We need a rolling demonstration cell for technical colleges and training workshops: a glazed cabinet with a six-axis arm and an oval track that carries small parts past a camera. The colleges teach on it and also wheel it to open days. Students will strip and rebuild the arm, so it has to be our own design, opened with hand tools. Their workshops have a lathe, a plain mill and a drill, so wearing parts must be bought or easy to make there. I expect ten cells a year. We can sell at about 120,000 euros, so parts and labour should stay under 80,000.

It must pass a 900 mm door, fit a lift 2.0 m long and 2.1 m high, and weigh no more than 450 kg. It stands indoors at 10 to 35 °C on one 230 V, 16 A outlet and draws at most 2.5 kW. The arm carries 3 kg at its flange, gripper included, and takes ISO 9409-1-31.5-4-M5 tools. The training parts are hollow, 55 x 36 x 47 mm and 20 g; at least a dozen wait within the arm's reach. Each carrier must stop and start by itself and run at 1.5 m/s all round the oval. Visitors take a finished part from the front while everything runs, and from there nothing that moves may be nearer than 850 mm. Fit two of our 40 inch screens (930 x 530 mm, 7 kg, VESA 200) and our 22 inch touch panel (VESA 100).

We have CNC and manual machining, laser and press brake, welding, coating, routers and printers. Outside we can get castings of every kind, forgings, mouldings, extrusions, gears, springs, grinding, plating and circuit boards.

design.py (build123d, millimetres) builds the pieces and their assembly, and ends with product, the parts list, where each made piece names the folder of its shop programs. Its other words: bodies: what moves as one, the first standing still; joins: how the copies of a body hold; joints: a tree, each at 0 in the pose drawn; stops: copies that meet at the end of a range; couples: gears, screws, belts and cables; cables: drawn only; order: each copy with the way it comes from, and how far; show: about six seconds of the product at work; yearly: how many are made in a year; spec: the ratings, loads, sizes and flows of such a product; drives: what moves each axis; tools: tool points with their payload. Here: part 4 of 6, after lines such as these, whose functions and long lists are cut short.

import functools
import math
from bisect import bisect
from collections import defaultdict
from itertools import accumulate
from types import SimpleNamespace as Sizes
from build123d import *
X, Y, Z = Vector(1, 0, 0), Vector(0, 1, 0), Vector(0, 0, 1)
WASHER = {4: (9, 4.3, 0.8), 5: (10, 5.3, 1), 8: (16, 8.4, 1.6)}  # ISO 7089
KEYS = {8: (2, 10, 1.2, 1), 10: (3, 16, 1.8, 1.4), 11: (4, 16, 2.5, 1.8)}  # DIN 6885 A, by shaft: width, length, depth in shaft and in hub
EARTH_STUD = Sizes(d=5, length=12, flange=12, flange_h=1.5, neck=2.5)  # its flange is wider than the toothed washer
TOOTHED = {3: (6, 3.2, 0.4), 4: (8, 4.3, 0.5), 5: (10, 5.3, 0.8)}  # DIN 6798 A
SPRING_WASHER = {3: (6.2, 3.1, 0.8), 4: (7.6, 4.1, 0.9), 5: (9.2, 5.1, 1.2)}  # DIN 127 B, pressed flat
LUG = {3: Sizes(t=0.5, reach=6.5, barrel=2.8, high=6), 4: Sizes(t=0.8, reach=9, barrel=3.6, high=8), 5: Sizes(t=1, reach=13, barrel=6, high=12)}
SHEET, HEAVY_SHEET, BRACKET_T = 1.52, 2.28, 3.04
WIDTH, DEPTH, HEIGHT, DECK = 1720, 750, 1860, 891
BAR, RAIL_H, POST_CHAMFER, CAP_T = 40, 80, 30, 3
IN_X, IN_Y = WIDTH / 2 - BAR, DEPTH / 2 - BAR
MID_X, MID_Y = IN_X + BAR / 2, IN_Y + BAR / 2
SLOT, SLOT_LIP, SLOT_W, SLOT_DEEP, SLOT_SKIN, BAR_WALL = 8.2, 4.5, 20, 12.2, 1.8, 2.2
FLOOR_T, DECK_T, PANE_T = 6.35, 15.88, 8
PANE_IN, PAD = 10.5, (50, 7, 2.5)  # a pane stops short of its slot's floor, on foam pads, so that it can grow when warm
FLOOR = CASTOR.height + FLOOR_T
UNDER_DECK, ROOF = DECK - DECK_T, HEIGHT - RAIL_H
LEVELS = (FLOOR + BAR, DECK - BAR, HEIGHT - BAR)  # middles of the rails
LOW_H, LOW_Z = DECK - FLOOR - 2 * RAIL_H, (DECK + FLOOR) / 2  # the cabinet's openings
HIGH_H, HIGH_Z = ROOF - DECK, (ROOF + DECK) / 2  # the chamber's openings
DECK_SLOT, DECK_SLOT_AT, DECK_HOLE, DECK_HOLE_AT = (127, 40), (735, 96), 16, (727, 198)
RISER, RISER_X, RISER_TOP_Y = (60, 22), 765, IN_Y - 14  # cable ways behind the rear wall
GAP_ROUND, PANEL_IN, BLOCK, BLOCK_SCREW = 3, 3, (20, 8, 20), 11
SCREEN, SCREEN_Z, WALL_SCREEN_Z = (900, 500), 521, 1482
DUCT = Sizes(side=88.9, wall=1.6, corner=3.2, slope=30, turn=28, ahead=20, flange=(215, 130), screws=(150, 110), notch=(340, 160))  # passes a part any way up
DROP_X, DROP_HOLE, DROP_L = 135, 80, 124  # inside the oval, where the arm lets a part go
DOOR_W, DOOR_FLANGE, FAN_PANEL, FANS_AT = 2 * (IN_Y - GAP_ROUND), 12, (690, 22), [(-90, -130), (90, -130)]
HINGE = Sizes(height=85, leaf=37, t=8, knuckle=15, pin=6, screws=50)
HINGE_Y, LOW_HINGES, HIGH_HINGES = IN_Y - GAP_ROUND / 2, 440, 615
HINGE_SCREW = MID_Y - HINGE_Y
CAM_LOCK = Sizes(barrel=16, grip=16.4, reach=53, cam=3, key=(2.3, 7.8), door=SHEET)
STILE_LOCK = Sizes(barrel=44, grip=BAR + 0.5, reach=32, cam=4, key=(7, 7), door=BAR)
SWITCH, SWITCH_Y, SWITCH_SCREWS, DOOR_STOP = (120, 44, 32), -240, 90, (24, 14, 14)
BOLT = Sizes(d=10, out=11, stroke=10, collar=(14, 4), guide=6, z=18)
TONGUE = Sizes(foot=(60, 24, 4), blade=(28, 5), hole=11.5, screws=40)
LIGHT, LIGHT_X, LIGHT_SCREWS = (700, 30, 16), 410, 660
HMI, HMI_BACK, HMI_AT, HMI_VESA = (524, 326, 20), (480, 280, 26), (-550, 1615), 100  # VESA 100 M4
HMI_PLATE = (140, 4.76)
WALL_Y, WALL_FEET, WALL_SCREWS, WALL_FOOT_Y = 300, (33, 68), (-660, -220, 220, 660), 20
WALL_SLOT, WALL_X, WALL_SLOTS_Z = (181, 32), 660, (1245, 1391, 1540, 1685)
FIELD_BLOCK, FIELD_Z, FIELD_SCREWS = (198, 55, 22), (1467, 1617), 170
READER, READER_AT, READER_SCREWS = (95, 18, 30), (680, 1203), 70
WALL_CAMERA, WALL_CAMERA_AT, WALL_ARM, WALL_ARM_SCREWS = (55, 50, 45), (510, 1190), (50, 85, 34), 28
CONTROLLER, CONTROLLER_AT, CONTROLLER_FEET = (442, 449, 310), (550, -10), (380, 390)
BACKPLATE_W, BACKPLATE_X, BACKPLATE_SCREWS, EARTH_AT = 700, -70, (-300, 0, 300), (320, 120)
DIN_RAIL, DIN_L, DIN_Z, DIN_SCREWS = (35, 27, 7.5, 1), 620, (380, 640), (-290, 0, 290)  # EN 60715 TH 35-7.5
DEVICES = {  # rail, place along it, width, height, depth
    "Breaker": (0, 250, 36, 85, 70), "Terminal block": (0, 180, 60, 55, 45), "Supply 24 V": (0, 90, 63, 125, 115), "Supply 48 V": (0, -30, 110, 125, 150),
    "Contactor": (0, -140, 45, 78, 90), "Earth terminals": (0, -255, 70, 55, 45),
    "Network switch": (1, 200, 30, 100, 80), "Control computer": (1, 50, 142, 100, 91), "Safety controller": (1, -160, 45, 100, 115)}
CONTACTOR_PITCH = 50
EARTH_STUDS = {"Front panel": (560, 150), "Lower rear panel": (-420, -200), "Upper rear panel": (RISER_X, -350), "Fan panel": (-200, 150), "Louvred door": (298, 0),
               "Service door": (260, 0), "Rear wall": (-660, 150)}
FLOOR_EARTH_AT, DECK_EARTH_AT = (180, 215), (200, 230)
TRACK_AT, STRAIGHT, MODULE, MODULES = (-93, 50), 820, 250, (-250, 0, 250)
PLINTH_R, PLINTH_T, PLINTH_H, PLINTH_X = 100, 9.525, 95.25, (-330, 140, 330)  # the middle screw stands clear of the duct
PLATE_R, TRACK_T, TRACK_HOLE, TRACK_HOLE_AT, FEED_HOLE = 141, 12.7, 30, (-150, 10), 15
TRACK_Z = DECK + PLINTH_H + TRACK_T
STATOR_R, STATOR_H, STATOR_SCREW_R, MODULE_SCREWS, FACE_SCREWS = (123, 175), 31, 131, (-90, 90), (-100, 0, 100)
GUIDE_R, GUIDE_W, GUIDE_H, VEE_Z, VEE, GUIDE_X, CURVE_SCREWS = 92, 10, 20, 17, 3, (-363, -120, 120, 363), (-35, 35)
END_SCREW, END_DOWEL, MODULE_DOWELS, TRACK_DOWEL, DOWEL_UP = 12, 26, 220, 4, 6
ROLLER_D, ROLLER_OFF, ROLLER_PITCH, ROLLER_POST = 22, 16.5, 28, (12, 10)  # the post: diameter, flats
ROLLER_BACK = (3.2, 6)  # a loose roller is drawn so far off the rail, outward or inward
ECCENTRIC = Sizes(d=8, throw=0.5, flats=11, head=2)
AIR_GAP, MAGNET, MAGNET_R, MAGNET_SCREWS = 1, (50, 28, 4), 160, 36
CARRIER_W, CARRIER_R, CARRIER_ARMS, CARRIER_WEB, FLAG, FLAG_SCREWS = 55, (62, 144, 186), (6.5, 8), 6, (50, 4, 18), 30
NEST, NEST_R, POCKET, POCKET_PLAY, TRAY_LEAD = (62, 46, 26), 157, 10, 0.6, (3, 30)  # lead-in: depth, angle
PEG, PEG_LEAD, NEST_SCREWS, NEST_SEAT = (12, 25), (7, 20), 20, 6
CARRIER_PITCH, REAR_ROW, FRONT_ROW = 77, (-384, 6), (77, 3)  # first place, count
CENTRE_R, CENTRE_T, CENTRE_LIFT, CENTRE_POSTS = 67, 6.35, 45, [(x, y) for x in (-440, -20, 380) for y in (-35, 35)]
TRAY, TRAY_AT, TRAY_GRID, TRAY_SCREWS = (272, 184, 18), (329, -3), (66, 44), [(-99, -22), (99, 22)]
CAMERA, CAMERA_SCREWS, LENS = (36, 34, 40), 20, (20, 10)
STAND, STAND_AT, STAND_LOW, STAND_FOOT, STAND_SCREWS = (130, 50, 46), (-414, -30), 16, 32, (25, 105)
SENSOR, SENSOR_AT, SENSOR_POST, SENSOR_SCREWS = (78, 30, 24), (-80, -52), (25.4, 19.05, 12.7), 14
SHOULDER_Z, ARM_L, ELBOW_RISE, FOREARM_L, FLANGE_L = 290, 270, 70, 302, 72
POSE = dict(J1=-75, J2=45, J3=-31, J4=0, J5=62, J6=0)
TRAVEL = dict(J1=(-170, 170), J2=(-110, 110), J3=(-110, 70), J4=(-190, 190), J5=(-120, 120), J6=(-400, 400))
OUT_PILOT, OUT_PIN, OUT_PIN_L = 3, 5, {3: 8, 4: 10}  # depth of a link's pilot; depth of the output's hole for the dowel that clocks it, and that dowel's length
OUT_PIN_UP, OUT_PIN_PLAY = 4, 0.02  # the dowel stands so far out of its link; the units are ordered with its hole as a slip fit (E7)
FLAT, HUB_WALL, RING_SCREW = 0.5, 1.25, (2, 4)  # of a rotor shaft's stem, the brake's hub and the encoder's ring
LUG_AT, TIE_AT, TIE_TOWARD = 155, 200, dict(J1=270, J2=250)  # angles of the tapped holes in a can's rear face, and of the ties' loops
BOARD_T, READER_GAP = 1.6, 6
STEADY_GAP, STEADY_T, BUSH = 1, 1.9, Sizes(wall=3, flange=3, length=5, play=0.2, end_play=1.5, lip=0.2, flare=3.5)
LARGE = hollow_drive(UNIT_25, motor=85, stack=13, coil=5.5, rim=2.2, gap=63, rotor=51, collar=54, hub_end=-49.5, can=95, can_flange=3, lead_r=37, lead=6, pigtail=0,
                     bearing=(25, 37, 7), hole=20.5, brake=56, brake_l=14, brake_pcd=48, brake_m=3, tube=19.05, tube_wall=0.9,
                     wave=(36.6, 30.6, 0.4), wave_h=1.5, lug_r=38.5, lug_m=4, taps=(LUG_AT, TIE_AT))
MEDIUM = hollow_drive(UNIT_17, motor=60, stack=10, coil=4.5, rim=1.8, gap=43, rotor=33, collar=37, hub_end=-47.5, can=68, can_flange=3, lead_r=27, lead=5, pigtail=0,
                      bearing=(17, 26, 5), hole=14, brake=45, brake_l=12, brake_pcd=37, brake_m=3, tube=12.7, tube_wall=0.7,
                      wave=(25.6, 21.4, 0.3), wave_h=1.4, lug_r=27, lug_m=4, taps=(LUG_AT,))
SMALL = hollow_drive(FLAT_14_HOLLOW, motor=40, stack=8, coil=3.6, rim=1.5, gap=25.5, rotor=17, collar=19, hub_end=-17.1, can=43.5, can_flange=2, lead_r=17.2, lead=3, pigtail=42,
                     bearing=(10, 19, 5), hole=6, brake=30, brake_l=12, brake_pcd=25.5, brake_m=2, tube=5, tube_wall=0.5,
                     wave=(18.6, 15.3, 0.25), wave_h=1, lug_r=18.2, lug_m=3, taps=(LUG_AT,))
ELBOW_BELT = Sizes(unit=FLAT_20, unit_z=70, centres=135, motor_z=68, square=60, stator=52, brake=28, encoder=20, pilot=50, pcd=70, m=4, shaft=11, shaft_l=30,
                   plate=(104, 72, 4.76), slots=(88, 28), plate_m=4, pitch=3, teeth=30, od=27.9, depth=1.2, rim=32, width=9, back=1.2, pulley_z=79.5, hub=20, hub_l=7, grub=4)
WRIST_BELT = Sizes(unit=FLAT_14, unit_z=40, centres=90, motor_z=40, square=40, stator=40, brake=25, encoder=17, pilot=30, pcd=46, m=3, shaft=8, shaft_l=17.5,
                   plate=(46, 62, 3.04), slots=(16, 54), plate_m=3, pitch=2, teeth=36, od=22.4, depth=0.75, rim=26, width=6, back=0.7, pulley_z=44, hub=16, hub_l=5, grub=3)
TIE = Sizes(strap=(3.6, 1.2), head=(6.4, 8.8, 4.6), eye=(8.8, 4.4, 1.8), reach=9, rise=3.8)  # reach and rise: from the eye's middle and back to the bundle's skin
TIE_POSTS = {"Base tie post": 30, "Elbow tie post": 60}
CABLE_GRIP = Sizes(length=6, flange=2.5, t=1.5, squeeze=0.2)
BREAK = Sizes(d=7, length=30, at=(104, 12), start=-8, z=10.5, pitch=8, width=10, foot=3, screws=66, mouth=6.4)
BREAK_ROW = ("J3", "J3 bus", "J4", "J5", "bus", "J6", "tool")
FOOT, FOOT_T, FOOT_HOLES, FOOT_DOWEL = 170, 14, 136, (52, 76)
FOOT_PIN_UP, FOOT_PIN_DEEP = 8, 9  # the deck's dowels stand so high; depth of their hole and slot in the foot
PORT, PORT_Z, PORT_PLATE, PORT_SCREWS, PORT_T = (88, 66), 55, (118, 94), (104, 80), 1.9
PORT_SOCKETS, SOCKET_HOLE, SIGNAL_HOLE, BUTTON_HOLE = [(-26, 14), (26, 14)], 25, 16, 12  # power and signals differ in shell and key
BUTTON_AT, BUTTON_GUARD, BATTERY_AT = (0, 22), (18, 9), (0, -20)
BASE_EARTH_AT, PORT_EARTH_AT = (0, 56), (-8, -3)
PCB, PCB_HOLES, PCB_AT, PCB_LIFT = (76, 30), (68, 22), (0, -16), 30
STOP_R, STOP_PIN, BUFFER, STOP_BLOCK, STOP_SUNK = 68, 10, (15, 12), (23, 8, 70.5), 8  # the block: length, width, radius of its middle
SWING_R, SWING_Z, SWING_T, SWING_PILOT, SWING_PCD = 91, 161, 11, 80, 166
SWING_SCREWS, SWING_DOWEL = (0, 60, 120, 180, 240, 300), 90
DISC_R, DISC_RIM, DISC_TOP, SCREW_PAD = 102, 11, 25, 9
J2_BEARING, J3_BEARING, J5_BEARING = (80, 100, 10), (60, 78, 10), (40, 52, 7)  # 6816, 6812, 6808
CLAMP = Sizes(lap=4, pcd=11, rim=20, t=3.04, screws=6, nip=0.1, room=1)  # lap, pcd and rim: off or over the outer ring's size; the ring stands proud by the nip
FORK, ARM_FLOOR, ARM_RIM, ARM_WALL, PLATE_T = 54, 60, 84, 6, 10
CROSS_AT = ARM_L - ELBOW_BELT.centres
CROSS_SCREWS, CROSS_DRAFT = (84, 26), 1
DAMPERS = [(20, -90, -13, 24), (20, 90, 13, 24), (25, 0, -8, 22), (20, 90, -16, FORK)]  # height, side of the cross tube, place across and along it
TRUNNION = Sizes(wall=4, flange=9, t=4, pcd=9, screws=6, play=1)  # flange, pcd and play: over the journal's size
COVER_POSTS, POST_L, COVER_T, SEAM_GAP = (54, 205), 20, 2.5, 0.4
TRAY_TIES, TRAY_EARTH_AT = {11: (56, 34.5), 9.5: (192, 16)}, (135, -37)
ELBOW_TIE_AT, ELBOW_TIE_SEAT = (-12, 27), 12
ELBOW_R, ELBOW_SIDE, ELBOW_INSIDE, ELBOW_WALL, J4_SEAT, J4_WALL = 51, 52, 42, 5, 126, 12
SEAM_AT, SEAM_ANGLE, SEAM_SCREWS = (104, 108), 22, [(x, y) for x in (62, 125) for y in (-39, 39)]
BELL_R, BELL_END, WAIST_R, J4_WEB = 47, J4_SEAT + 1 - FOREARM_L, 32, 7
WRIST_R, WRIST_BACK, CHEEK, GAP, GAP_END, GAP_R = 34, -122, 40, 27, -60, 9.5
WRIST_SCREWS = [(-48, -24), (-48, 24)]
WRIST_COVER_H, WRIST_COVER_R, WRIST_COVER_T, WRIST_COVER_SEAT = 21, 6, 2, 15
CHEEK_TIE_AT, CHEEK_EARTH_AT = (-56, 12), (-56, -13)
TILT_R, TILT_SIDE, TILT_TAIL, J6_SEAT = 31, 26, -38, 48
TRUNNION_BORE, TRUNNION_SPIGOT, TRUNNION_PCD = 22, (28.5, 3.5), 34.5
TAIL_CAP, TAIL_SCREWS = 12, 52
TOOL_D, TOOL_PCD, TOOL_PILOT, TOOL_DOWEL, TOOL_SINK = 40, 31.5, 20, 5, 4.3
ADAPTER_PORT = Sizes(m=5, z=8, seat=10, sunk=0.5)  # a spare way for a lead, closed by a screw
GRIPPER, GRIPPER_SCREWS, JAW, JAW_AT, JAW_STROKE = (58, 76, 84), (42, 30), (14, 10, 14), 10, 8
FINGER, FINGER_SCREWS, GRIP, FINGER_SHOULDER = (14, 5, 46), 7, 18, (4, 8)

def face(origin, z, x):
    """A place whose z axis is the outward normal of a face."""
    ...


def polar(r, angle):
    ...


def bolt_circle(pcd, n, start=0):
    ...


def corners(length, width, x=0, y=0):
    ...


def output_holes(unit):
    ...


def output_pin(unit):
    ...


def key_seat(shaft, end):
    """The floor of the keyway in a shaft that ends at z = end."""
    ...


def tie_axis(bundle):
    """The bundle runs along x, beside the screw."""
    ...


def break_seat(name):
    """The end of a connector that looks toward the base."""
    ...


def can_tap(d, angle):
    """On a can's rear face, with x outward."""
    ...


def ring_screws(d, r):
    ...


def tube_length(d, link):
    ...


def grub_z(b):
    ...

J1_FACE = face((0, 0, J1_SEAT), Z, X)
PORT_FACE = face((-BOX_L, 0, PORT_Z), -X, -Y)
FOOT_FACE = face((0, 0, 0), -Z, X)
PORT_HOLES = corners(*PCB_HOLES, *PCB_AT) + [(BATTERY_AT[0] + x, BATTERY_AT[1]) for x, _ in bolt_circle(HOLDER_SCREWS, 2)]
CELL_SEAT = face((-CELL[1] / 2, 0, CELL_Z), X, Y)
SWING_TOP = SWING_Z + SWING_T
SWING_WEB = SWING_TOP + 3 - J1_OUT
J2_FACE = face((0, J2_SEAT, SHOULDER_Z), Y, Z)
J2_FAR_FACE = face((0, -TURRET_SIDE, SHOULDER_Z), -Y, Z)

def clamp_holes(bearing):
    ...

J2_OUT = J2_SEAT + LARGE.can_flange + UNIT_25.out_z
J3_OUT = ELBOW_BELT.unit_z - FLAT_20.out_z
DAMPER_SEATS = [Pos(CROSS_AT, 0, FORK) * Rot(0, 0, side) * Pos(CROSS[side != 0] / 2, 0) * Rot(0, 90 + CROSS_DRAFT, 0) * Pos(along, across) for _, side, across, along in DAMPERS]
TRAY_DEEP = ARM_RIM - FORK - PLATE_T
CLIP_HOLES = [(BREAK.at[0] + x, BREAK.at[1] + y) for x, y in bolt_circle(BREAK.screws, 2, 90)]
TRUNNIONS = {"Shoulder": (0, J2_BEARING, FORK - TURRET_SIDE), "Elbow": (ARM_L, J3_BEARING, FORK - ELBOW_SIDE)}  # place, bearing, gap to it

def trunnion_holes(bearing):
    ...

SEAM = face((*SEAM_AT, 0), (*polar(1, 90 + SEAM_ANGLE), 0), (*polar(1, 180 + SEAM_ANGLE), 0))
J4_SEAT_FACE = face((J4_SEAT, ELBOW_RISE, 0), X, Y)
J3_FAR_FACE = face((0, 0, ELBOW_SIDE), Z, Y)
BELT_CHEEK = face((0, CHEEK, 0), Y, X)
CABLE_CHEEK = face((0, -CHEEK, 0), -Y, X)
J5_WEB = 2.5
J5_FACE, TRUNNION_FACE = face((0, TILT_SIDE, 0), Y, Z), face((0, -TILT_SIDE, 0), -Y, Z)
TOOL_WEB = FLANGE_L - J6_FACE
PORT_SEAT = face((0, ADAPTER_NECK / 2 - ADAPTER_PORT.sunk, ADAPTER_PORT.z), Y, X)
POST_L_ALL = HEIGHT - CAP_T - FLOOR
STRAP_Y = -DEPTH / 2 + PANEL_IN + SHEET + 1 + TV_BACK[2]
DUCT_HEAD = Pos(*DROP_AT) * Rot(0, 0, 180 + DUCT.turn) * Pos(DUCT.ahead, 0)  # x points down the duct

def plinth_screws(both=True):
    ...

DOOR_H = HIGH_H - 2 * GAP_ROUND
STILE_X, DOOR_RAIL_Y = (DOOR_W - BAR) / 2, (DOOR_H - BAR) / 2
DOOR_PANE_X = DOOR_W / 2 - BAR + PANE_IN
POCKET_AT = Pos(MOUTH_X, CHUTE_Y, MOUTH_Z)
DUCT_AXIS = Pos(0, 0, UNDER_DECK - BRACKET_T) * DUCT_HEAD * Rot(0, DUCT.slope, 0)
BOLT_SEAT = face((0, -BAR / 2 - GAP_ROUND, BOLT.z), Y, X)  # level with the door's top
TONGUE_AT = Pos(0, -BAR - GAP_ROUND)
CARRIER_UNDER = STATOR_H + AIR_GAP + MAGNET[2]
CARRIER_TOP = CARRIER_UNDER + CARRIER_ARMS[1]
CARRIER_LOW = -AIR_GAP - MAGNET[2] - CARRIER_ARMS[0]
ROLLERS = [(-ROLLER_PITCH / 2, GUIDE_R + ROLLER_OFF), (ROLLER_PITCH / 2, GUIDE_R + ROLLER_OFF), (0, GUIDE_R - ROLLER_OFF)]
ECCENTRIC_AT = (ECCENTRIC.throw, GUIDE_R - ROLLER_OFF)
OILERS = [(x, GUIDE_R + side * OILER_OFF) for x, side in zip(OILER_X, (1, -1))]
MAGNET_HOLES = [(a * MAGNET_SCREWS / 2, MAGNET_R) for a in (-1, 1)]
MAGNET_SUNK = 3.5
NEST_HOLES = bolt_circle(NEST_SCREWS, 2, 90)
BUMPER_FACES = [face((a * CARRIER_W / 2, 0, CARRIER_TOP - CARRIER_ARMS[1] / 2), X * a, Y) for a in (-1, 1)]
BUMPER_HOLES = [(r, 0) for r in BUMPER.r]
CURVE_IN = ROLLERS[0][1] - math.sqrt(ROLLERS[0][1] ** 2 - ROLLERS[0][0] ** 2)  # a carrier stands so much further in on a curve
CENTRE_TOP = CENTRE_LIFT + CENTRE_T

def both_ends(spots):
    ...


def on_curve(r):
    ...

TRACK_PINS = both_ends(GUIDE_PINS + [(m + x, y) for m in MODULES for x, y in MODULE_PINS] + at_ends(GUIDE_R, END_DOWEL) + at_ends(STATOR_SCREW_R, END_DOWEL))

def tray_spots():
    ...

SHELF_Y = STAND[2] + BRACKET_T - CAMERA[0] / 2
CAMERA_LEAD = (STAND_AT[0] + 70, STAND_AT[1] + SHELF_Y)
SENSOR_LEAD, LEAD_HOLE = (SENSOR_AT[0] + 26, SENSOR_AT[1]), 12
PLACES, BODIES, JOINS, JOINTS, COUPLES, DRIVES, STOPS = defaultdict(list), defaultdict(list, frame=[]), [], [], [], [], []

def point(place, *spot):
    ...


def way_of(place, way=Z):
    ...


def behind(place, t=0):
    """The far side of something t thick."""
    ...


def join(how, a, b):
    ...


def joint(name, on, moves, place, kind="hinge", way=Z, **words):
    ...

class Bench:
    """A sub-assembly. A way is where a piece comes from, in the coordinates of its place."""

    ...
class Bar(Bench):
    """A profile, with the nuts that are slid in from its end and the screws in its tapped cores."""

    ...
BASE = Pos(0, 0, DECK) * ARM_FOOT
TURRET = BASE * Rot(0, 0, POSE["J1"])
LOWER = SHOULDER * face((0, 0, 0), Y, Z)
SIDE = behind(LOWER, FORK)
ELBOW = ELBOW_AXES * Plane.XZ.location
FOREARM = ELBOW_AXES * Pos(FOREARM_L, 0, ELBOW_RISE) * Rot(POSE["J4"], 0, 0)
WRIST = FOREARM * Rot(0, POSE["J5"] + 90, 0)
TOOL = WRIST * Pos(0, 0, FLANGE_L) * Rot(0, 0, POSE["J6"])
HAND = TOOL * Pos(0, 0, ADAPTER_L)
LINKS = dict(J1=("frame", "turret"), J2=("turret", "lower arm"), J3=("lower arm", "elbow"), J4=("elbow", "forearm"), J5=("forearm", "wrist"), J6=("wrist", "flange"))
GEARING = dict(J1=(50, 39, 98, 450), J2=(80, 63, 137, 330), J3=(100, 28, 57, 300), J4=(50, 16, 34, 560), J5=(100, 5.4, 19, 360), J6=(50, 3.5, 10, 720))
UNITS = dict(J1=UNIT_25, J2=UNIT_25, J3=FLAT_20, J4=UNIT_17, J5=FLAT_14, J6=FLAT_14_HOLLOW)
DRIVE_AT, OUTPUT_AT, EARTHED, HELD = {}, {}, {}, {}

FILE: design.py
def reducer(bench, name, place, turn, way):
    (on, moves), spin = LINKS[name], f"{name} input"
    DRIVE_AT[name], OUTPUT_AT[name] = place, place * Rot(0, 0, turn)
    _, output, wave = bench.unit([(f"{name} reducer housing", place, on), (f"{name} reducer output", OUTPUT_AT[name], moves), (f"{name} reducer input", place, spin)], -Z)
    joint(name, on, moves, place, way=way, range=[a - POSE[name] for a in TRAVEL[name]])  # within it, the safe zone keeps every link off the guards
    joint(spin, on, spin, place, way=way)
    COUPLES.append({"follows": spin, "drive": name, "ratio": -GEARING[name][0], "between": [wave, output], "unit": True})


def drive(name, stator, rotor):
    DRIVES.append({"joint": name, "by": [stator, rotor], **dict(zip(("rated", "peak", "speed"), GEARING[name][1:])), "brake": True})


def bearing(bench, size, place, outer, inner, way=Z):
    return bench.unit([(f"Bearing {size} outer", place, outer), (f"Bearing {size} inner", place, inner)], way)


def fix_reducer(bench, name, place, length):
    u = UNITS[name]
    bench.screw(u.screw, length, place, bolt_circle(u.pcd, u.n), body=LINKS[name][0])


def pin_link(bench, name, link, output):
    """The dowel is pressed into the link, against an anvil. It only slides into the reducer, whose bearing takes no press force."""
    u = UNITS[name]
    pin = bench.put(f"Dowel {u.out_m}x{OUT_PIN_L[u.out_m]}", output * Pos(*output_pin(u)[0], u.out_z - OUT_PIN_UP), -Z, body=LINKS[name][1])
    join("press", pin, link)


def fit_link(bench, name, piece, place, way=Z, travel=60):
    """Gives a link its dowel on the bench, and sets it on its reducer's output."""
    pinned = Bench(piece, LINKS[name][1])
    link = pinned.put(piece, place)
    pin_link(pinned, name, link, OUTPUT_AT[name])
    bench.take(pinned, place, way, travel)
    return link


def fix_output(bench, name, thickness, length, kind="Screw"):
    u = UNITS[name]
    bench.screw(u.out_m, length, OUTPUT_AT[name] * Pos(0, 0, u.out_z + thickness), output_holes(u), kind, LINKS[name][1])


def earth_lug(bench, name, place, d=5, body=None):
    """A toothed washer on bare metal, the lug and a spring washer; screw or nut bears on the place that comes back."""
    EARTHED[name] = body or bench.body, place * Pos(0, LUG[d].reach, TOOTHED[d][2] + LUG[d].high)
    for piece, t in (("Earth washer", TOOTHED[d][2]), ("Earth lug", LUG[d].t), ("Spring washer", SPRING_WASHER[d][2])):
        bench.put(f"{piece} M{d}", place, travel=20, body=body)
        place = place * Pos(0, 0, t)
    return place


def tie(bench, name, bundle, place, body, **way):
    HELD[name] = body, place * Pos(tie_axis(bundle))
    bench.put(f"Cable tie {bundle}", place, body=body, **way or {"travel": 20})
    bench.screw(4, 8, place * Pos(0, 0, TIE.eye[2]), kind="Button screw", body=body)


def can_tie(name):
    return DRIVE_AT[name] * can_tap(LARGE, TIE_AT) * Rot(0, 0, TIE_AT - 90 - TIE_TOWARD[name])


def tie_post(bench, piece, place, body):
    bench.put(piece, place, travel=10, body=body)
    return place * Pos(0, 0, TIE_POSTS[piece])


def grip(bench, name, piece, place, bore, **way):
    HELD[name] = LINKS[name][1], place
    join("press", bench.put(piece, place, body=LINKS[name][1], **way or {"travel": 20}), bore)


def hollow_joint(bench, name, size, d, seat_face, length, lined=True):
    """Builds a hollow drive on the bench and screws it into its link."""
    u, at, on, spin = d.unit, seat_face * Pos(0, 0, d.can_flange), LINKS[name][0], f"{name} input"
    whole, shaft, can = Bench(f"{name} drive", on), Bench(f"{name} shaft", spin), Bench(f"{name} can", on)
    reducer(whole, name, at, POSE[name], Z)
    hub, rotor = shaft.put(f"{size} rotor shaft", at), shaft.put(f"{size} rotor", at, -Z)
    whole.take(shaft, at, -Z)
    if u.in_pcd:
        whole.screw(3, round(u.in_end - d.hub_end + 4), behind(at, -d.hub_end), bolt_circle(u.in_pcd, 6), body=spin)
    else:
        join("press", hub, f"{name} reducer input-1")
    shell, stator = can.put(f"{size} motor can", at), can.put(f"{size} stator", at, Z, 80)
    whole.take(can, at, -Z)
    whole.screw(d.lug_m, 8, earth_lug(whole, name, at * can_tap(d, LUG_AT), d.lug_m))
    _, inner = bearing(whole, BEARINGS[d.bearing], at * Pos(0, 0, d.bearing_z), on, spin, -Z)
    whole.put(f"{size} wave washer", at * Pos(0, 0, d.rear), -Z)
    whole.unit([(f"{size} brake", at), (f"{size} brake disc", at, spin)], -Z)
    whole.put(f"{size} encoder ring", at, -Z, body=spin)
    for place in ring_screws(d, d.flats / 2 + RING_SCREW[1]):
        whole.screw(*RING_SCREW, at * place, kind="Set screw", body=spin)
    whole.put(f"{size} encoder", at, -Z)
    if d.pigtail:
        whole.unit([("Slip ring", at), ("Slip ring rotor", OUTPUT_AT[name], LINKS[name][1])], -Z)
        join("crimp", whole.put("Motor plug", at * Pos(-d.lead_r, 0, d.rear - d.pigtail), -Z), stator)
    elif lined:
        steady = Bench(f"{name} steady", on)
        join("press", steady.put(f"{size} tube steady", at), steady.put(f"{size} tube bush", at))
        whole.take(steady, at, -Z)
    whole.screw(d.brake_m, 30, behind(at, STEADY_T * lined - d.post_end), bolt_circle(d.brake_pcd, 3))
    for how, a, b in (("glue", rotor, hub), ("glue", stator, shell), ("press", inner, hub)):
        join(how, a, b)
    bench.take(whole, at, Z, 120)
    fix_reducer(bench, name, at * Pos(0, 0, u.flange), length)
    drive(name, stator, rotor)


def cable_tube(bench, name, size, d, thickness, link):
    top = d.unit.out_z + thickness
    tube = bench.put(f"{size} cable tube", OUTPUT_AT[name] * Pos(0, 0, top - tube_length(d, thickness)), Z, 130, LINKS[name][1])
    join("glue", tube, link)  # its far end is held on the axis while the glue sets, and ever after, but stays dry and draws out
    if not d.pigtail:
        grip(bench, name, f"{size} cable grip", OUTPUT_AT[name] * Pos(0, 0, top), tube)


def belt_drive(bench, name, size, b, middle, lengths):
    """middle: the reducer's axis in the link's middle plane, with the motor toward -x."""
    on, spin, at = LINKS[name][0], f"{name} motor", middle * Pos(-b.centres, 0, b.motor_z)
    servo, top = Bench(f"{name} servo", on), at * Pos(0, 0, b.plate[2])
    stator, rotor, _, _ = servo.unit([(f"{size} servo", at), (f"{size} servo rotor", at, spin), (f"{size} servo brake", at), (f"{size} servo encoder", at)])
    servo.put(f"{size} motor plate", at)
    servo.screw(b.m, lengths[0], top, bolt_circle(b.pcd, 4, 45))
    bench.take(servo, at, Z, 130)
    bench.screw(b.plate_m, lengths[1], top, corners(*b.slots), body=on)
    wheels = []
    for piece, x, bore, body, keyway in (("motor pulley", -b.centres, b.shaft, spin, at * key_seat(b.shaft, b.shaft_l)),
                                         ("reducer pulley", 0, b.unit.in_d, f"{name} input", DRIVE_AT[name] * key_seat(b.unit.in_d, b.unit.in_end))):
        place = middle * Pos(x, 0, b.pulley_z)
        bench.put(f"Key {KEYS[bore][0]}x{KEYS[bore][1]}", keyway, travel=10, body=body)
        wheels.append(bench.put(f"{size} {piece}", place, body=body))
        bench.screw(b.grub, 4, place * face((0, bore / 2 + 4, grub_z(b)), Y, X), kind="Set screw", body=body)
    belt = bench.put(f"{size} belt", middle * Pos(0, 0, b.pulley_z), body=on, in_place="wound")  # it goes on together with its pulleys
    joint(spin, on, spin, at)
    COUPLES.append({"follows": spin, "drive": f"{name} input", "between": wheels, "belt": belt})
    drive(name, stator, rotor)


def panel_unit(bench, piece, nut, place, t, *front):
    bench.unit([(part, place) for part in (piece, *front)])
    bench.put(nut, place * Pos(0, 0, -t), -Z)


BEARINGS = {LARGE.bearing: 6805, MEDIUM.bearing: 6803, SMALL.bearing: 6800, J2_BEARING: 6816, J3_BEARING: 6812, J5_BEARING: 6808}
PORT_OUT = BASE * PORT_FACE * Pos(0, 0, PORT_T)
BOARD_AT = behind(BASE * PORT_FACE * Pos(*PCB_AT), PCB_LIFT)
BREAK_AT = SIDE * Pos(*BREAK.at, PLATE_T)


def build_connector_plate():
    port, holder = Bench("Connector plate"), behind(PORT_OUT * Pos(*BATTERY_AT), PORT_T)
    port.put("Connector plate", BASE * PORT_FACE)
    for piece, spot in zip(("Arm socket", "Signal socket", "Brake button"), (*PORT_SOCKETS, BUTTON_AT)):
        panel_unit(port, piece, f"{piece} nut", PORT_OUT * Pos(*spot), PORT_T)
    nut = earth_lug(port, "Connector plate", behind(PORT_OUT * Pos(*PORT_EARTH_AT), PORT_T) * Rot(0, 0, 90), 4)
    port.screw(4, 10, PORT_OUT, [PORT_EARTH_AT], "Button screw")
    port.put("Nut M4", nut)
    clip = port.put("Battery holder", holder)
    port.put_all("Board spacer", behind(PORT_OUT * Pos(*PCB_AT), PORT_T), corners(*PCB_HOLES))
    port.screw(3, 6, PORT_OUT, PORT_HOLES, "Button screw")
    port.put("Encoder board", BOARD_AT)
    port.screw(3, 6, BOARD_AT * Pos(0, 0, BOARD_T), corners(*PCB_HOLES), "Button screw")
    join("snap", port.put("Battery", holder * CELL_SEAT, X, 30), clip)
    return port


def build_gripper():
    hand = Bench("Gripper", "flange")
    jaws = [HAND * Rot(0, 0, a) * Pos(0, JAW_AT, GRIPPER[2]) for a in (0, 180)]
    body, *both = hand.unit([("Gripper", HAND)] + [("Gripper jaw", place, f"jaw {k}") for k, place in enumerate(jaws, 1)])
    for k, place in enumerate(jaws, 1):
        finger = place * face((0, JAW[1], 1), Y, Z)
        hand.put("Finger", finger, body=f"jaw {k}")
        hand.screw(3, 12, finger * Pos(JAW[2] / 2, 0, FINGER[1]), bolt_circle(FINGER_SCREWS, 2, 90), "Button screw", f"jaw {k}")
        joint(f"jaw {k}", "flange", f"jaw {k}", place, "slide", -Y, range=[0, JAW_STROKE])
    COUPLES.append({"follows": "jaw 2", "drive": "jaw 1", "ratio": 1, "between": both[::-1], "unit": True})
    DRIVES.append({"joint": "jaw 1", "by": [body, both[0]], "rated": 70, "peak": 100, "speed": 80})
    return hand


def support(bench, name, place, link, body):
    """The bearing across the fork from a reducer: its outer ring is pressed in and clamped."""
    size = TRUNNIONS[name][1]
    join("press", bearing(bench, BEARINGS[size], place * Pos(0, 0, CLAMP.nip - size[2]), body, "lower arm")[0], link)
    bench.put(f"{name} bearing clamp", place * Pos(0, 0, CLAMP.nip), body=body)
    bench.screw(3, 10, place * Pos(0, 0, CLAMP.nip + CLAMP.t), clamp_holes(size), "Sunk screw", body)


def fit_tray(arm):
    floor = SIDE * Pos(0, 0, PLATE_T)
    tie(arm, "tray start", 11, floor * Pos(*TRAY_TIES[11]) * Rot(0, 0, 180), "lower arm")
    tie(arm, "tray end", 9.5, floor * Pos(*TRAY_TIES[9.5]), "lower arm")
    clip = arm.put("Connector clip", BREAK_AT, body="lower arm")
    arm.screw(4, 10, floor * Pos(0, 0, BREAK.foot), CLIP_HOLES, "Button screw", "lower arm")
    for name in BREAK_ROW:
        join("snap", arm.put("Motor connector" if name in LINKS else "Signal connector", BREAK_AT * break_seat(name), Y, 30, "lower arm"), clip)
    arm.screw(4, 8, earth_lug(arm, "J3", floor * Pos(*TRAY_EARTH_AT) * Rot(0, 0, -90), 4, "lower arm"), body="lower arm")

def build_arm():
    arm = Bench("Arm")
    base = arm.put("Base", BASE)
    join("glue", arm.put("Stop block", BASE * J1_FACE * Pos(0, 0, -STOP_SUNK)), base)
    hollow_joint(arm, "J1", "Shoulder", LARGE, BASE * J1_FACE, 20)
    post = tie_post(arm, "Base tie post", can_tie("J1"), "frame")
    tie(arm, "base", 12, post, "frame")

    swing = Bench("Swing plate", "turret")
    plate = swing.put("Swing plate", TURRET)
    pin_link(swing, "J1", plate, OUTPUT_AT["J1"])
    pin = swing.put("Dowel 10x24", TURRET * Pos(STOP_R, 0, SWING_TOP - 24), -Z)
    join("press", pin, plate)
    join("press", swing.put("Buffer", TURRET * Pos(STOP_R, 0, SWING_Z - BUFFER[1]), -Z), pin)
    join("press", swing.put("Dowel 6x16", TURRET * Pos(*polar(SWING_PCD / 2, SWING_DOWEL), SWING_TOP - 8)), plate)
    arm.take(swing)
    fix_output(arm, "J1", SWING_WEB, 18)
    cable_tube(arm, "J1", "Shoulder", LARGE, SWING_WEB, plate)
    turret = arm.put("Turret", TURRET, body="turret")
    arm.screw(6, 20, TURRET * Pos(0, 0, SWING_TOP + SCREW_PAD), [polar(SWING_PCD / 2, a) for a in SWING_SCREWS], body="turret")
    hollow_joint(arm, "J2", "Shoulder", LARGE, TURRET * J2_FACE, 20, lined=False)
    tie(arm, "turret", 11, can_tie("J2"), "turret", path=[way_of(TURRET, Vector(13, -1, 3)), way_of(TURRET, -80 * Y)])
    support(arm, "Shoulder", TURRET * J2_FAR_FACE, turret, "turret")

    lower = fit_link(arm, "J2", "Lower arm", LOWER, Z, 180)
    fix_output(arm, "J2", ARM_RIM - J2_OUT, 16)
    reducer(arm, "J3", LOWER * face((ARM_L, 0, ELBOW_BELT.unit_z), -Z, X), -POSE["J3"], -Z)
    fix_reducer(arm, "J3", LOWER * Pos(ARM_L, 0, ELBOW_BELT.unit_z), 14)
    belt_drive(arm, "J3", "Elbow", ELBOW_BELT, LOWER * Pos(ARM_L, 0), (10, 12))
    elbow = fit_link(arm, "J3", "Elbow housing", ELBOW, Z, 130)
    fix_output(arm, "J3", J3_OUT - ELBOW_INSIDE, 14)
    post = tie_post(arm, "Elbow tie post", ELBOW * Pos(*ELBOW_TIE_AT, -ELBOW_INSIDE), "elbow")
    tie(arm, "elbow", 9.5, post * Rot(0, 0, 90), "elbow", way=X, travel=100)
    support(arm, "Elbow", ELBOW * J3_FAR_FACE, elbow, "elbow")
    for pin in arm.put_all("Dowel 6x20", SIDE * Pos(CROSS_AT, 0, -10), bolt_circle(CROSS_SCREWS[0], 2), body="lower arm"):
        join("press", pin, lower)
    for (height, *_), place in zip(DAMPERS, DAMPER_SEATS):
        arm.put(f"Damper {height}", LOWER * place, travel=12, body="lower arm")
    arm.put("Side plate", SIDE, body="lower arm")
    arm.screw(6, 20, SIDE * Pos(CROSS_AT, 0, PLATE_T), corners(*CROSS_SCREWS), body="lower arm")
    for name, (x, size, _) in TRUNNIONS.items():  # the inner rings float on the trunnions
        arm.put(f"{name} trunnion", SIDE * Pos(x, 0, PLATE_T), body="lower arm")
        arm.screw(4, 10, SIDE * Pos(x, 0, PLATE_T + TRUNNION.t), trunnion_holes(size), "Button screw", "lower arm")
    fit_tray(arm)
    hollow_joint(arm, "J4", "Forearm", MEDIUM, ELBOW * J4_SEAT_FACE, 16)

    forearm = fit_link(arm, "J4", "Forearm", FOREARM, X)
    fix_output(arm, "J4", J4_WEB, 12)
    cable_tube(arm, "J4", "Forearm", MEDIUM, J4_WEB, forearm)
    join("press", arm.put("Bay plug", FOREARM * face((GAP_END, 0, 0), X, Z), body="forearm"), forearm)
    arm.screw(4, 4, FOREARM * face((GAP_END, 0, 0), X, Z), kind="Set screw", body="forearm")
    tilt, unit_at = arm.copy("Tilt housing", WRIST, "wrist"), FOREARM * face((0, WRIST_BELT.unit_z, 0), -Y, X)
    arm.step([tilt], FOREARM, X, 100)  # with 1 of room at each cheek; the reducer then enters its seat
    pin_link(arm, "J5", tilt, unit_at * Rot(0, 0, -POSE["J5"]))  # through the reducer's empty seat, with the anvil through the other cheek
    reducer(arm, "J5", unit_at, -POSE["J5"], -Z)
    fix_reducer(arm, "J5", FOREARM * BELT_CHEEK, 12)
    fix_output(arm, "J5", J5_WEB, 8)
    join("glue", bearing(arm, 6808, FOREARM * CABLE_CHEEK * Pos(0, 0, -J5_BEARING[2]), "forearm", "wrist")[0], forearm)
    trunnion = arm.put("Trunnion", WRIST * TRUNNION_FACE, body="wrist")
    arm.screw(3, 20, WRIST * TRUNNION_FACE * Pos(0, 0, CHEEK - TILT_SIDE), bolt_circle(TRUNNION_PCD, 4, 45), body="wrist")
    grip(arm, "J5", "Wrist cable grip", behind(WRIST * TRUNNION_FACE, TRUNNION_SPIGOT[1]), trunnion, path=[way_of(WRIST, 2 * CABLE_GRIP.length * Y), way_of(WRIST, 80 * Z)])
    tie(arm, "cheek", 6.5, FOREARM * CABLE_CHEEK * Pos(*CHEEK_TIE_AT) * Rot(0, 0, 180), "forearm")
    arm.screw(4, 8, earth_lug(arm, "J5", FOREARM * CABLE_CHEEK * Pos(*CHEEK_EARTH_AT) * Rot(0, 0, 90), 4, "forearm"), body="forearm")
    belt_drive(arm, "J5", "Wrist", WRIST_BELT, FOREARM * face((0, 0, 0), Y, X), (8, 10))
    hollow_joint(arm, "J6", "Tool", SMALL, WRIST * Pos(0, 0, J6_SEAT), 12)
    flange = fit_link(arm, "J6", "Tool flange", TOOL)
    fix_output(arm, "J6", TOOL_WEB - TOOL_SINK, 8, "Button screw")
    cable_tube(arm, "J6", "Tool", SMALL, TOOL_WEB - 3, flange)
    join("press", arm.put("Dowel 5x12", TOOL * Pos(TOOL_PCD / 2, 0, -5), body="flange"), flange)
    arm.put("Gripper adapter", TOOL, body="flange")
    arm.screw(5, 18, TOOL * Pos(0, 0, 12), bolt_circle(TOOL_PCD, 4, 45), body="flange")
    arm.screw(ADAPTER_PORT.m, 10, TOOL * PORT_SEAT, kind="Button screw", body="flange")
    arm.take(build_gripper(), HAND, Z, 30)
    arm.screw(4, 20, HAND * Pos(0, 0, 12), corners(*GRIPPER_SCREWS), body="flange")

    tail = behind(WRIST, -TILT_TAIL)
    arm.put("Tail cap", tail, body="wrist")
    arm.screw(3, 10, tail * Pos(0, 0, 5), bolt_circle(TAIL_SCREWS, 2), body="wrist")
    for cheek in (FOREARM * BELT_CHEEK, FOREARM * CABLE_CHEEK):
        arm.put("Wrist cover", cheek, body="forearm")
        arm.screw(3, 20, cheek * Pos(0, 0, WRIST_COVER_SEAT), WRIST_SCREWS, body="forearm")
    arm.put("Elbow cover", ELBOW, Vector(*polar(1, 90 + SEAM_ANGLE)), body="elbow")
    arm.screw(3, 12, ELBOW * SEAM * Pos(0, 0, 6), SEAM_SCREWS, body="elbow")
    for rim, post, sunk_by in ((LOWER * Pos(0, 0, ARM_RIM), "Cover standoff", 0), (SIDE * Pos(0, 0, ARM_RIM - FORK), "Long cover standoff", TRAY_DEEP)):
        arm.put_all(post, rim, [(x, 0, -sunk_by) for x in COVER_POSTS], body="lower arm")
        arm.put("Arm cover", rim, body="lower arm")
        arm.screw(4, 8, rim * Pos(0, 0, POST_L + COVER_T), [(x, 0) for x in COVER_POSTS], "Button screw", "lower arm")
    arm.take(build_connector_plate(), PORT_OUT, Z, 80)
    arm.screw(4, 8, PORT_OUT, corners(*PORT_SCREWS), "Button screw")
    arm.screw(5, 10, earth_lug(arm, "Base", BASE * PORT_FACE * Pos(*BASE_EARTH_AT) * Rot(0, 0, 90)))
    return arm


# The track

TRACK = Pos(*TRACK_AT, TRACK_Z)
ENDS = [TRACK, TRACK * Rot(0, 0, 180)]  # rear and right, front and left
CENTRE = TRACK * Pos(0, 0, CENTRE_TOP)
CAMERA_AT = CENTRE * Pos(STAND_AT[0] + CAMERA[2] / 2, STAND_AT[1] + SHELF_Y, STAND[1]) * Rot(0, 0, 90)
SENSOR_ON = CENTRE * Pos(*SENSOR_AT, SENSOR_POST[2])
RUN = (STRAIGHT - ROLLER_PITCH) / 2 + 5  # a straight run ends where the inner roller is led into the curve
CARRIER_TOOLS = []


PICKED, LIFT = {REAR_ROW[1] + FRONT_ROW[1] - k: f"part {k + 1}" for k in range(2)}, 35


def lay(bench, place, holder):
    body = PICKED.get(len(PLACES["Part"]) + 1)
    part = bench.put("Part", place, travel=40, body=body)
    if body:
        joint(body, bench.body, body, place, "slide", range=[0, LIFT], lifts_off=True, comes_out=True)
    else:
        join("rests", part, holder)


def build_carrier(place, module, loaded):
    name = f"carrier {len(PLACES['Carrier']) + 1}"
    carrier, nest = Bench("Carrier", name), place * Pos(0, NEST_R, CARRIER_TOP)
    carrier.put("Carrier", place)
    web = place * face((0, CARRIER_R[2], STATOR_H / 2), Y, X)
    carrier.put("Position flag", behind(web, CARRIER_WEB), X)
    carrier.screw(3, 10, web, bolt_circle(FLAG_SCREWS, 2), "Sunk screw")
    magnet, _ = carrier.put_all("Magnet plate", place, [(0, MAGNET_R, -AIR_GAP - MAGNET[2]), (0, MAGNET_R, STATOR_H + AIR_GAP)], X, 60)
    carrier.screw(3, 10, behind(place * Pos(0, MAGNET_R), -CARRIER_LOW), bolt_circle(MAGNET_SCREWS, 2))
    carrier.screw(3, 8, place * Pos(0, 0, CARRIER_TOP - MAGNET_SUNK), MAGNET_HOLES)
    for side in BUMPER_FACES:
        carrier.put_all("Carrier bumper", place * side, BUMPER_HOLES, travel=12)
    holder = carrier.put("Nest", nest)
    carrier.put_all("Washer M4", nest * Pos(0, 0, NEST_SEAT), NEST_HOLES)
    carrier.screw(4, 14, nest * Pos(0, 0, NEST_SEAT + WASHER[4][2]), NEST_HOLES)
    if loaded:
        lay(carrier, nest * Pos(0, 0, NEST[2] - POCKET), holder)
    DRIVES.append({"joint": name, "by": [module, magnet], "rated": 30 if loaded else 30 * MAGNET_R / 1000, "peak": 80 if loaded else 80 * MAGNET_R / 1000, "speed": 2000 if loaded else 700})
    CARRIER_TOOLS.append({"on": holder, "at": point(nest, 0, 0, NEST[2]), "payload_kg": 0.8})
    return carrier


def fit_rollers(track, place, body, free=1, curved=False):
    """On the closed track, from the side that is free. Screws and eccentric are worked from above, so a carrier is set, or taken off, wherever it stands."""
    def way_out(x, y):
        """Off the rail, along it from under the carrier, and up."""
        r, steps = y + (ROLLER_BACK[0] if y > GUIDE_R else -ROLLER_BACK[1]), 1 + 2 * curved
        along = [x + (free * CARRIER_W - x) * k / steps for k in range(steps + 1)]
        stops = [Vector(x, y)] + [Vector(polar(r, 90 - math.degrees(s / r))) + Y * CURVE_IN if curved else Vector(s, r) for s in along]
        return [way_of(place, b - a) for a, b in zip(stops, stops[1:])] + [[0, 0, 60]]

    def roller(piece, spot):
        track.put(piece, place * Pos(*spot, CARRIER_UNDER), body=body, path=way_out(*spot))

    def lubricator(spot, side):
        """On a curve the rail pushes the felt back into its holder."""
        at, vee = place * Pos(*spot, CARRIER_UNDER) * Rot(0, 0, 90 - 90 * side), GUIDE_R + side * (GUIDE_W / 2 + VEE)
        back = side * (math.sqrt((vee - CURVE_IN * (side < 0)) ** 2 - spot[0] ** 2) + CURVE_IN - vee) * curved
        track.step([track.copy("Lubricator", at, body), track.copy("Lubricator felt", at * Pos(0, back), body)], at, Z, 0, path=way_out(*spot))

    top, (far, near) = place * Pos(0, 0, CARRIER_TOP), ROLLERS[:2][::free]
    roller("Guide roller", far)
    lubricator(OILERS[0], 1)
    roller("Guide roller", near)
    track.screw(5, 16, top, ROLLERS[:2], "Sunk screw", body)
    for fit, *words in [(roller, "Eccentric roller", ROLLERS[2]), (lubricator, OILERS[1], -1)][::free]:
        fit(*words)
    track.put("Eccentric bush", top * Pos(*ECCENTRIC_AT), body=body)
    track.screw(5, 16, top * Pos(0, 0, ECCENTRIC.head), ROLLERS[2:], "Button screw", body)
    track.screw(3, 14, top, OILERS, "Sunk screw", body)


def build_centre():
    centre, stand = Bench("Centre plate"), Bench("Camera stand")
    plate = centre.put("Centre plate", CENTRE)
    for grommet in centre.put_all("Plate grommet", CENTRE, (CAMERA_LEAD, SENSOR_LEAD)):
        join("snap", grommet, plate)
    centre.put("Sensor post", CENTRE * Pos(*SENSOR_AT))
    centre.put("Part sensor", SENSOR_ON)
    centre.screw(3, 25, behind(CENTRE * Pos(*SENSOR_AT), CENTRE_T), bolt_circle(SENSOR_SCREWS, 2))
    stand.put("Camera stand", CENTRE * Pos(*STAND_AT))
    camera = stand.put("Track camera", CAMERA_AT)
    stand.screw(3, 8, behind(CAMERA_AT, BRACKET_T), bolt_circle(CAMERA_SCREWS, 2), "Button screw")
    join("glue", stand.put("Shroud", CAMERA_AT * face((0, CAMERA[2] / 2, CAMERA[1] / 2), Y, X)), camera)
    centre.take(stand)
    centre.screw(4, 8, CENTRE * Pos(*STAND_AT, BRACKET_T), [(x, 12 - STAND_FOOT) for x in STAND_SCREWS], "Button screw")
    return centre


def build_track():
    track, under = Bench("Track"), behind(Pos(), TRACK_T)

    def curve(end):
        track.put("Curved guide", end)
        track.screw(4, 25, end * Pos(0, 0, GUIDE_H - 4.5), on_curve(GUIDE_R))
        module = track.put("Curved module", end)
        track.screw(5, 20, end * under, on_curve(STATOR_SCREW_R))
        return module

    plate, modules = track.put("Track plate", TRACK), {}
    for pin in track.put_all(f"Dowel {TRACK_DOWEL}x16", TRACK * Pos(0, 0, DOWEL_UP - 16), TRACK_PINS):
        join("press", pin, plate)
    join("glue", track.put("Drop tube", TRACK * Pos(DROP_X, 0, CENTRE_LIFT - 0.5 - DROP_L), Z, 140), plate)
    for end in ENDS:
        track.put("Plinth half", end * Pos(0, 0, -TRACK_T - PLINTH_H), -Z)
    track.screw(5, 20, TRACK, plinth_screws(), "Sunk screw")
    for side, end in enumerate(ENDS):
        track.put("Straight guide", end)
        track.screw(4, 25, end * Pos(0, 0, GUIDE_H - 4.5), [(x, GUIDE_R) for x in GUIDE_X])
        for x in MODULES:
            modules[side, x] = track.put("Straight module", end * Pos(x, 0))
        track.screw(4, 8, end * face((0, STATOR_R[1], STATOR_H / 2), Y, X), [(m + x, 0) for m in MODULES for x in FACE_SCREWS], "Sunk screw")
        track.screw(5, 20, end * under, [(m + x, -STATOR_SCREW_R) for m in MODULES for x in MODULE_SCREWS])
    bend = TRACK * Pos(-STRAIGHT / 2, 0)
    place, (_, module) = bend * Rot(0, 0, 90) * Pos(0, -CURVE_IN), [curve(end) for end in ENDS]
    track.take(carrier := build_carrier(place, module, False), place, Y, 130)
    fit_rollers(track, place, carrier.body, curved=True)
    joint(carrier.body, "frame", carrier.body, bend, way=-Z, range=[-80, 80], after={f"carrier {k}": CARRIER_PITCH for k in range(REAR_ROW[1] + 1, 1, -1)})
    for side, (first, count) in enumerate((REAR_ROW, FRONT_ROW)):
        for k in range(count):
            s = (first + k * CARRIER_PITCH) * (1 - 2 * side)
            place = ENDS[side] * Pos(s, 0)
            carrier = build_carrier(place, modules[side, min(MODULES, key=lambda m: abs(m - s))], True)
            track.take(carrier, place, Y, 130)
            fit_rollers(track, place, carrier.body, 1 - 2 * side)
            joint(carrier.body, "frame", carrier.body, place * Pos(0, GUIDE_R, VEE_Z), "slide", X, range=[-RUN - s, RUN - s])
    track.put_all("Centre standoff", TRACK, CENTRE_POSTS)
    track.take(build_centre())
    track.screw(5, 14, CENTRE, CENTRE_POSTS, "Sunk screw")
    tray, floor = track.put("Tray", CENTRE * Pos(*TRAY_AT)), CENTRE * Pos(*TRAY_AT, TRAY[2] - POCKET)
    track.screw(4, 14, floor, TRAY_SCREWS, "Sunk screw")
    for spot in tray_spots():
        lay(track, floor * Pos(*spot), tray)
    return track


# The cabinet

SIDES = dict(front=Pos(0, -MID_Y), right=Pos(MID_X, 0) * Rot(0, 0, 90), rear=Pos(0, MID_Y) * Rot(0, 0, 180), left=Pos(-MID_X, 0) * Rot(0, 0, -90))
RAILS = {(side, level): Bar(f"{'Long' if side in ('front', 'rear') else 'Side'} {'roof ' * (level == 2)}rail", Pos(0, 0, z) * place,
                            2 * (IN_X if side in ("front", "rear") else IN_Y), cores=(-BAR / 2, BAR / 2))
         for level, z in enumerate(LEVELS) for side, place in SIDES.items()}
POSTS = [Bar(piece, Pos(a * MID_X, b * MID_Y, FLOOR) * Rot(0, 0, turn), POST_L_ALL, Z)
         for piece, a, b, turn in (("Front post", 1, -1, 0), ("Front post", -1, -1, -90), ("Right rear post", 1, 1, 90), ("Left rear post", -1, 1, 180))]
FRONT, LEFT, RIGHT = face((0, -DEPTH / 2, LOW_Z), -Y, X), face((-WIDTH / 2, 0, LOW_Z), -X, -Y), face((WIDTH / 2, 0, LOW_Z), X, Y)
REAR, HIGH_REAR = face((0, DEPTH / 2, LOW_Z), Y, -X), face((0, DEPTH / 2, HIGH_Z), Y, -X)
SERVICE = REAR * Pos(IN_X - IN_Y, 0)
WALL = face((0, WALL_Y, 0), -Y, X)
BACKPLATE = face((BACKPLATE_X, 0, 0), Y, -X)
EARTH = BACKPLATE * Pos(EARTH_AT[0], EARTH_AT[1] + FLOOR)
TOUCH = face((HMI_AT[0], -IN_Y, HMI_AT[1]), -Y, X)
FRONT_SCREEN = face((0, STRAP_Y, SCREEN_Z), -Y, X)
PANEL_BACK = Pos(0, 0, -PANEL_IN - SHEET)
REAR_SCREEN = behind(HIGH_REAR * PANEL_BACK * Pos(0, WALL_SCREEN_Z - HIGH_Z))
WALL_LENS = WALL * Pos(*WALL_CAMERA_AT) * face((0, 0, WALL_ARM[1] - WALL_CAMERA[2] / 2), -Y, X)
FAN_COVER = LEFT * Pos(0, 0, FAN_PANEL[1])
DEVICE_AT = {name: BACKPLATE * Pos(x, DIN_Z[rail]) for name, (rail, x, *_) in DEVICES.items()}
ROBOT_CONTROLLER = Pos(*CONTROLLER_AT, FLOOR)


def block(bench, bar, opening, spot, way, turn=0):
    place = opening * face(Vector(*spot, -BAR / 2) - way * BLOCK_SCREW, way, Z.cross(way)) * Rot(0, 0, turn)
    name = bench.put("Panel block", place, Z, 20, turn={"at": point(place), "axis": way_of(place), "angle": 90})
    join("clamp", name, bar.piece)
    return name


def blocks(cell, side, level, opening, spots):
    for spot, way in spots:
        if way.X:
            block(cell, min(POSTS, key=lambda post: (post.place.position - Vector(point(opening, *spot, 0))).length), opening, spot, way)
        else:
            block(rail := RAILS[side, level + (way.Y < 0)], rail, opening, spot, way)


def close(cell, panel_bench, side, level, opening, spots):
    blocks(cell, side, level, opening, spots)
    cell.take(panel_bench, opening, Z, 120)
    cell.screw(5, 12, opening * Pos(0, 0, -PANEL_IN), [spot for spot, _ in spots], "Button screw")


def earthed(bench, name, place, outside=0):
    """A panel with an earth stud of its own; its outer face lies at z = outside."""
    sheet, stud = bench.put(name, place), behind(place * Pos(*EARTH_STUDS[name], outside), SHEET)
    join("weld", sheet, bench.put("Earth weld stud", stud))  # to the bare sheet; it is masked when the panel is coated
    bench.put("Nut M5", earth_lug(bench, name, stud * Pos(0, 0, EARTH_STUD.flange_h)))
    return sheet


def switch(bench, piece, head, place):
    panel_unit(bench, piece, f"{piece} nut", place, SHEET, f"{piece} {head}")
    bench.put(f"{piece} contacts", place, -Z)


def padded(name, place, middle, edges, body="frame"):
    """A pane with a pad stuck on each of the edges (x, y, way out); middle is half way through it."""
    bench = Bench(name, body)
    pane = bench.put(name, place)
    for x, y, way in edges:
        join("glue", bench.put("Glazing pad", place * face((x, y, middle), way, Z.cross(way))), pane)
    return bench


def build_chute():
    chute = Bench("Chute")
    floor, lid, cheek = chute.put("Chute", POCKET_AT), chute.put("Chute lid", POCKET_AT, -X, 220), chute.put("Chute cheek", POCKET_AT, X)
    for a, b in ((lid, floor), (cheek, floor), (cheek, lid)):
        join("weld", a, b)
    return chute


def build_deck():
    deck, duct, under = Bench("Deck"), Bench("Duct"), Pos(0, 0, UNDER_DECK - BRACKET_T) * DUCT_HEAD
    plate = deck.put("Deck", Pos(0, 0, UNDER_DECK))
    for pin in deck.put_all("Dowel 6x20", BASE * FOOT_FACE * Pos(0, 0, -FOOT_PIN_UP), both_ends([FOOT_DOWEL]), -Z):
        join("press", pin, plate)
    join("snap", deck.put("Slot trim", Pos(*DECK_SLOT_AT, DECK)), plate)
    join("weld", duct.put("Duct", DUCT_AXIS), duct.put("Duct flange", under))
    deck.take(duct, way=-Z)
    deck.screw(6, 10, behind(under), corners(*DUCT.screws))
    deck.screw(5, 10, earth_lug(deck, "Deck", behind(Pos(*DECK_EARTH_AT, UNDER_DECK))))
    return deck


def build_controls():
    board = Bench("Backplate")
    board.put("Backplate", BACKPLATE * Pos(0, FLOOR))
    rails = board.put_all("Mounting rail", BACKPLATE, [(0, z) for z in DIN_Z])
    board.screw(5, 10, BACKPLATE * Pos(0, 0, DIN_RAIL[3]), [(x, z) for x in DIN_SCREWS for z in DIN_Z], "Button screw")
    board.put_all("Lock nut M5", behind(BACKPLATE, HEAVY_SHEET), [(x, -z) for x in DIN_SCREWS for z in DIN_Z])
    board.screw(5, 12, earth_lug(board, "Backplate", EARTH))
    board.put("Nut M5", behind(EARTH, HEAVY_SHEET))
    for name, (rail, *_) in DEVICES.items():
        for k in range(2 if name == "Contactor" else 1):
            join("clamp", board.put(name, DEVICE_AT[name] * Pos(-k * CONTACTOR_PITCH, 0), -X, DIN_L + 60), rails[rail])
    return board

def build_wall():
    wall = Bench("Rear wall")
    sheet = earthed(wall, "Rear wall", WALL * Pos(0, DECK))
    join("snap", wall.put("Grommet", WALL * Pos(WALL_CAMERA_AT[0], WALL_CAMERA_AT[1] - WALL_CAMERA[1] / 2)), sheet)
    for a in (-1, 1):
        join("snap", wall.put("Riser grommet", Pos(a * RISER_X, RISER_TOP_Y, DECK + HIGH_H)), sheet)
    for piece, spot, apart in [("Field block", (WALL_X, z), FIELD_SCREWS) for z in FIELD_Z] + [("Code reader", READER_AT, READER_SCREWS)]:
        wall.put(piece, WALL * Pos(*spot))
        wall.screw(4, 8, behind(WALL * Pos(*spot), SHEET), bolt_circle(apart, 2), "Button screw")
    wall.put("Camera arm", WALL * Pos(*WALL_CAMERA_AT))
    foot = WALL * Pos(WALL_CAMERA_AT[0], WALL_CAMERA_AT[1] + WALL_ARM[2] - 11)
    wall.screw(4, 10, foot * Pos(0, 0, BRACKET_T), bolt_circle(WALL_ARM_SCREWS, 2), "Button screw")
    wall.put_all("Lock nut M4", behind(foot, SHEET), bolt_circle(WALL_ARM_SCREWS, 2))
    wall.put("Wall camera", WALL_LENS)
    wall.screw(3, 8, behind(WALL_LENS, BRACKET_T), bolt_circle(CAMERA_SCREWS, 2), "Button screw")
    return wall


def build_roof():
    roof, bar = Bench("Roof"), Bar("Roof bar", Pos(0, 0, HEIGHT - BAR / 2) * Rot(0, 0, 90), 2 * IN_Y)
    front, switches = RAILS["front", 2], {}
    roof.take(bar)
    for turn in (0, 180):
        place, length = Rot(0, 0, turn) * Pos(BAR / 2, 0, HEIGHT - (BAR + PANE_T) / 2), IN_X - BAR / 2
        edges = [(-PANE_IN, 0, -X), (length + PANE_IN, 0, X)] + [(length / 2, a * (IN_Y + PANE_IN), Y * a) for a in (-1, 1)]
        roof.take(padded("Roof panel", place, PANE_T / 2, edges), place, X, 30)
    for side, way in (("front", Y), ("rear", -Y)):
        rail, corner = RAILS[side, 2], face(Z * (HEIGHT - BAR) - way * IN_Y, -Z, way)
        roof.take(rail, rail.place, -Y, 40)
        roof.put("Angle bracket", corner)
        bar.clamp(roof, 6, 6, corner * Pos(BAR / 2, 0))
        rail.clamp(roof, 6, 6, rail.inside())
    for side, x in (("right", SWITCH_Y), ("left", -SWITCH_Y)):
        rail = RAILS[side, 2]
        body = f"{side} bolt"
        case, bolt = rail.unit([("Door switch", rail.inside(x)), ("Door switch bolt", rail.inside(x) * BOLT_SEAT, body)])
        switches[side] = Sizes(place=rail.inside(x), case=case, bolt=bolt, joint=body)
        joint(body, "frame", body, rail.inside(x) * BOLT_SEAT, "slide", range=[0, BOLT.stroke], holds_by=[bolt, case])
        STOPS.extend({"joint": body, "at": end, "between": [bolt, case]} for end in (0, BOLT.stroke))
        rail.clamp(rail, 5, 6, rail.inside(x), bolt_circle(SWITCH_SCREWS, 2))
        roof.take(rail, rail.place, -Y, 40)
    front.put("Light", front.inside(LIGHT_X))
    front.clamp(front, 5, 6, front.inside(LIGHT_X), bolt_circle(LIGHT_SCREWS, 2))
    front.put("Panel bracket", face((HMI_AT[0], -IN_Y, HMI_AT[1]), Y, -X))
    front.clamp(front, 6, HMI_PLATE[1], front.inside(HMI_AT[0]), bolt_circle(HMI_VESA, 2))
    return roof, switches


def hang(cell, door, opening, apart, post, catch, lock_x, shut, stile=None, guard=None):
    """Hinges and lock of a door whose outer face is z = 0 of the opening; shut: the two copies that meet when it is shut."""
    name, leaves, screws = door.body, [], bolt_circle(HINGE.screws, 2)
    for hinge in (opening * Pos(HINGE_Y, a * apart / 2) for a in (-1, 1)):
        leaves = door.unit([("Door leaf", hinge), ("Post leaf", hinge, "frame")])
        spot = hinge * Pos(-HINGE_SCREW, 0) * Rot(0, 0, 90)
        if stile:
            stile.strip(door, spot)
        else:
            door.screw(6, 18, spot * Pos(0, 0, HINGE.t), screws, "Sunk screw")
            door.put_all("Lock nut M6", behind(spot, SHEET), screws)
    at, latch = opening * Pos(lock_x, 0) * Rot(0, 0, 180), f"{name} lock"
    kind, lock = ("Stile lock", STILE_LOCK) if stile else ("Cam lock", CAM_LOCK)
    panel_unit(door, f"{kind} barrel", f"{kind} nut", at, lock.door)
    cell.take(door, opening, Z, 80, **({"aside": {guard.bolt: [0, 0, BOLT.stroke]}} if guard else {}))
    for a in (-1, 1):
        post.strip(cell, opening * Pos(MID_Y, a * apart / 2) * Rot(0, 0, 90))
    way_out = {"path": [way_of(at, -Z * (WIDTH / 2 + 100 * way_of(at)[0])), [0, DEPTH, 0]]} if stile else {}
    plug = cell.put(f"{kind} plug", at, -Z, 60, latch, turn={"at": point(at), "axis": way_of(at), "angle": 90}, **way_out)
    if stile:
        join("press", cell.put("Lock handle" if name == "right door" else "Lock knob", at, body=latch), plug)
    after = {latch: 90, **({guard.joint: BOLT.stroke} if guard else {})}
    joint(name, "frame", name, opening * Pos(HINGE_Y, 0, HINGE.t), way=Y, range=[0, 180], after=after, holds_by=[plug, catch])
    joint(latch, name, latch, at, range=[0, 90], holds_by=[plug, f"{kind} barrel-{len(PLACES[f'{kind} barrel'])}"])
    STOPS.extend([{"joint": name, "at": 0, "between": shut}, {"joint": name, "at": 180, "between": leaves}])


def glazed_door(cell, side, opening, post, catch, guard):
    name, middle = f"{side} door", opening * Pos(0, 0, -BAR / 2)
    door, top = Bench("Glazed door", name), 180 * (side == "right")
    door.take(padded("Door pane", middle * Pos(0, PANE_IN - SLOT_DEEP), 0, [(a * DOOR_PANE_X, 0, X * a) for a in (-1, 1)], name))
    rails = [Bar(piece, middle * Rot(0, 0, turn) * Pos(0, -DOOR_RAIL_Y), DOOR_W - 2 * BAR, cores=(0,), body=name) for piece, turn in (("Door rail", top + 180), ("Door head rail", top))]
    for rail in rails:
        door.take(rail, rail.place, -Y, 30)
    stiles = [Bar(piece, middle * Rot(0, 0, turn) * Pos(0, -STILE_X), DOOR_H, body=name) for piece, turn in (("Hinge stile", 90), ("Lock stile", -90))]
    for stile in stiles:
        door.take(stile, stile.place, X, DOOR_H + 20)
    door.put("Door tongue", guard.place * TONGUE_AT)
    rails[1].clamp(door, 5, TONGUE.foot[2], guard.place * TONGUE_AT, bolt_circle(TONGUE.screws, 2))
    hang(cell, door, opening, HIGH_HINGES, post, catch.piece, -STILE_X - 2, [rails[1].piece, guard.case], stiles[0], guard)
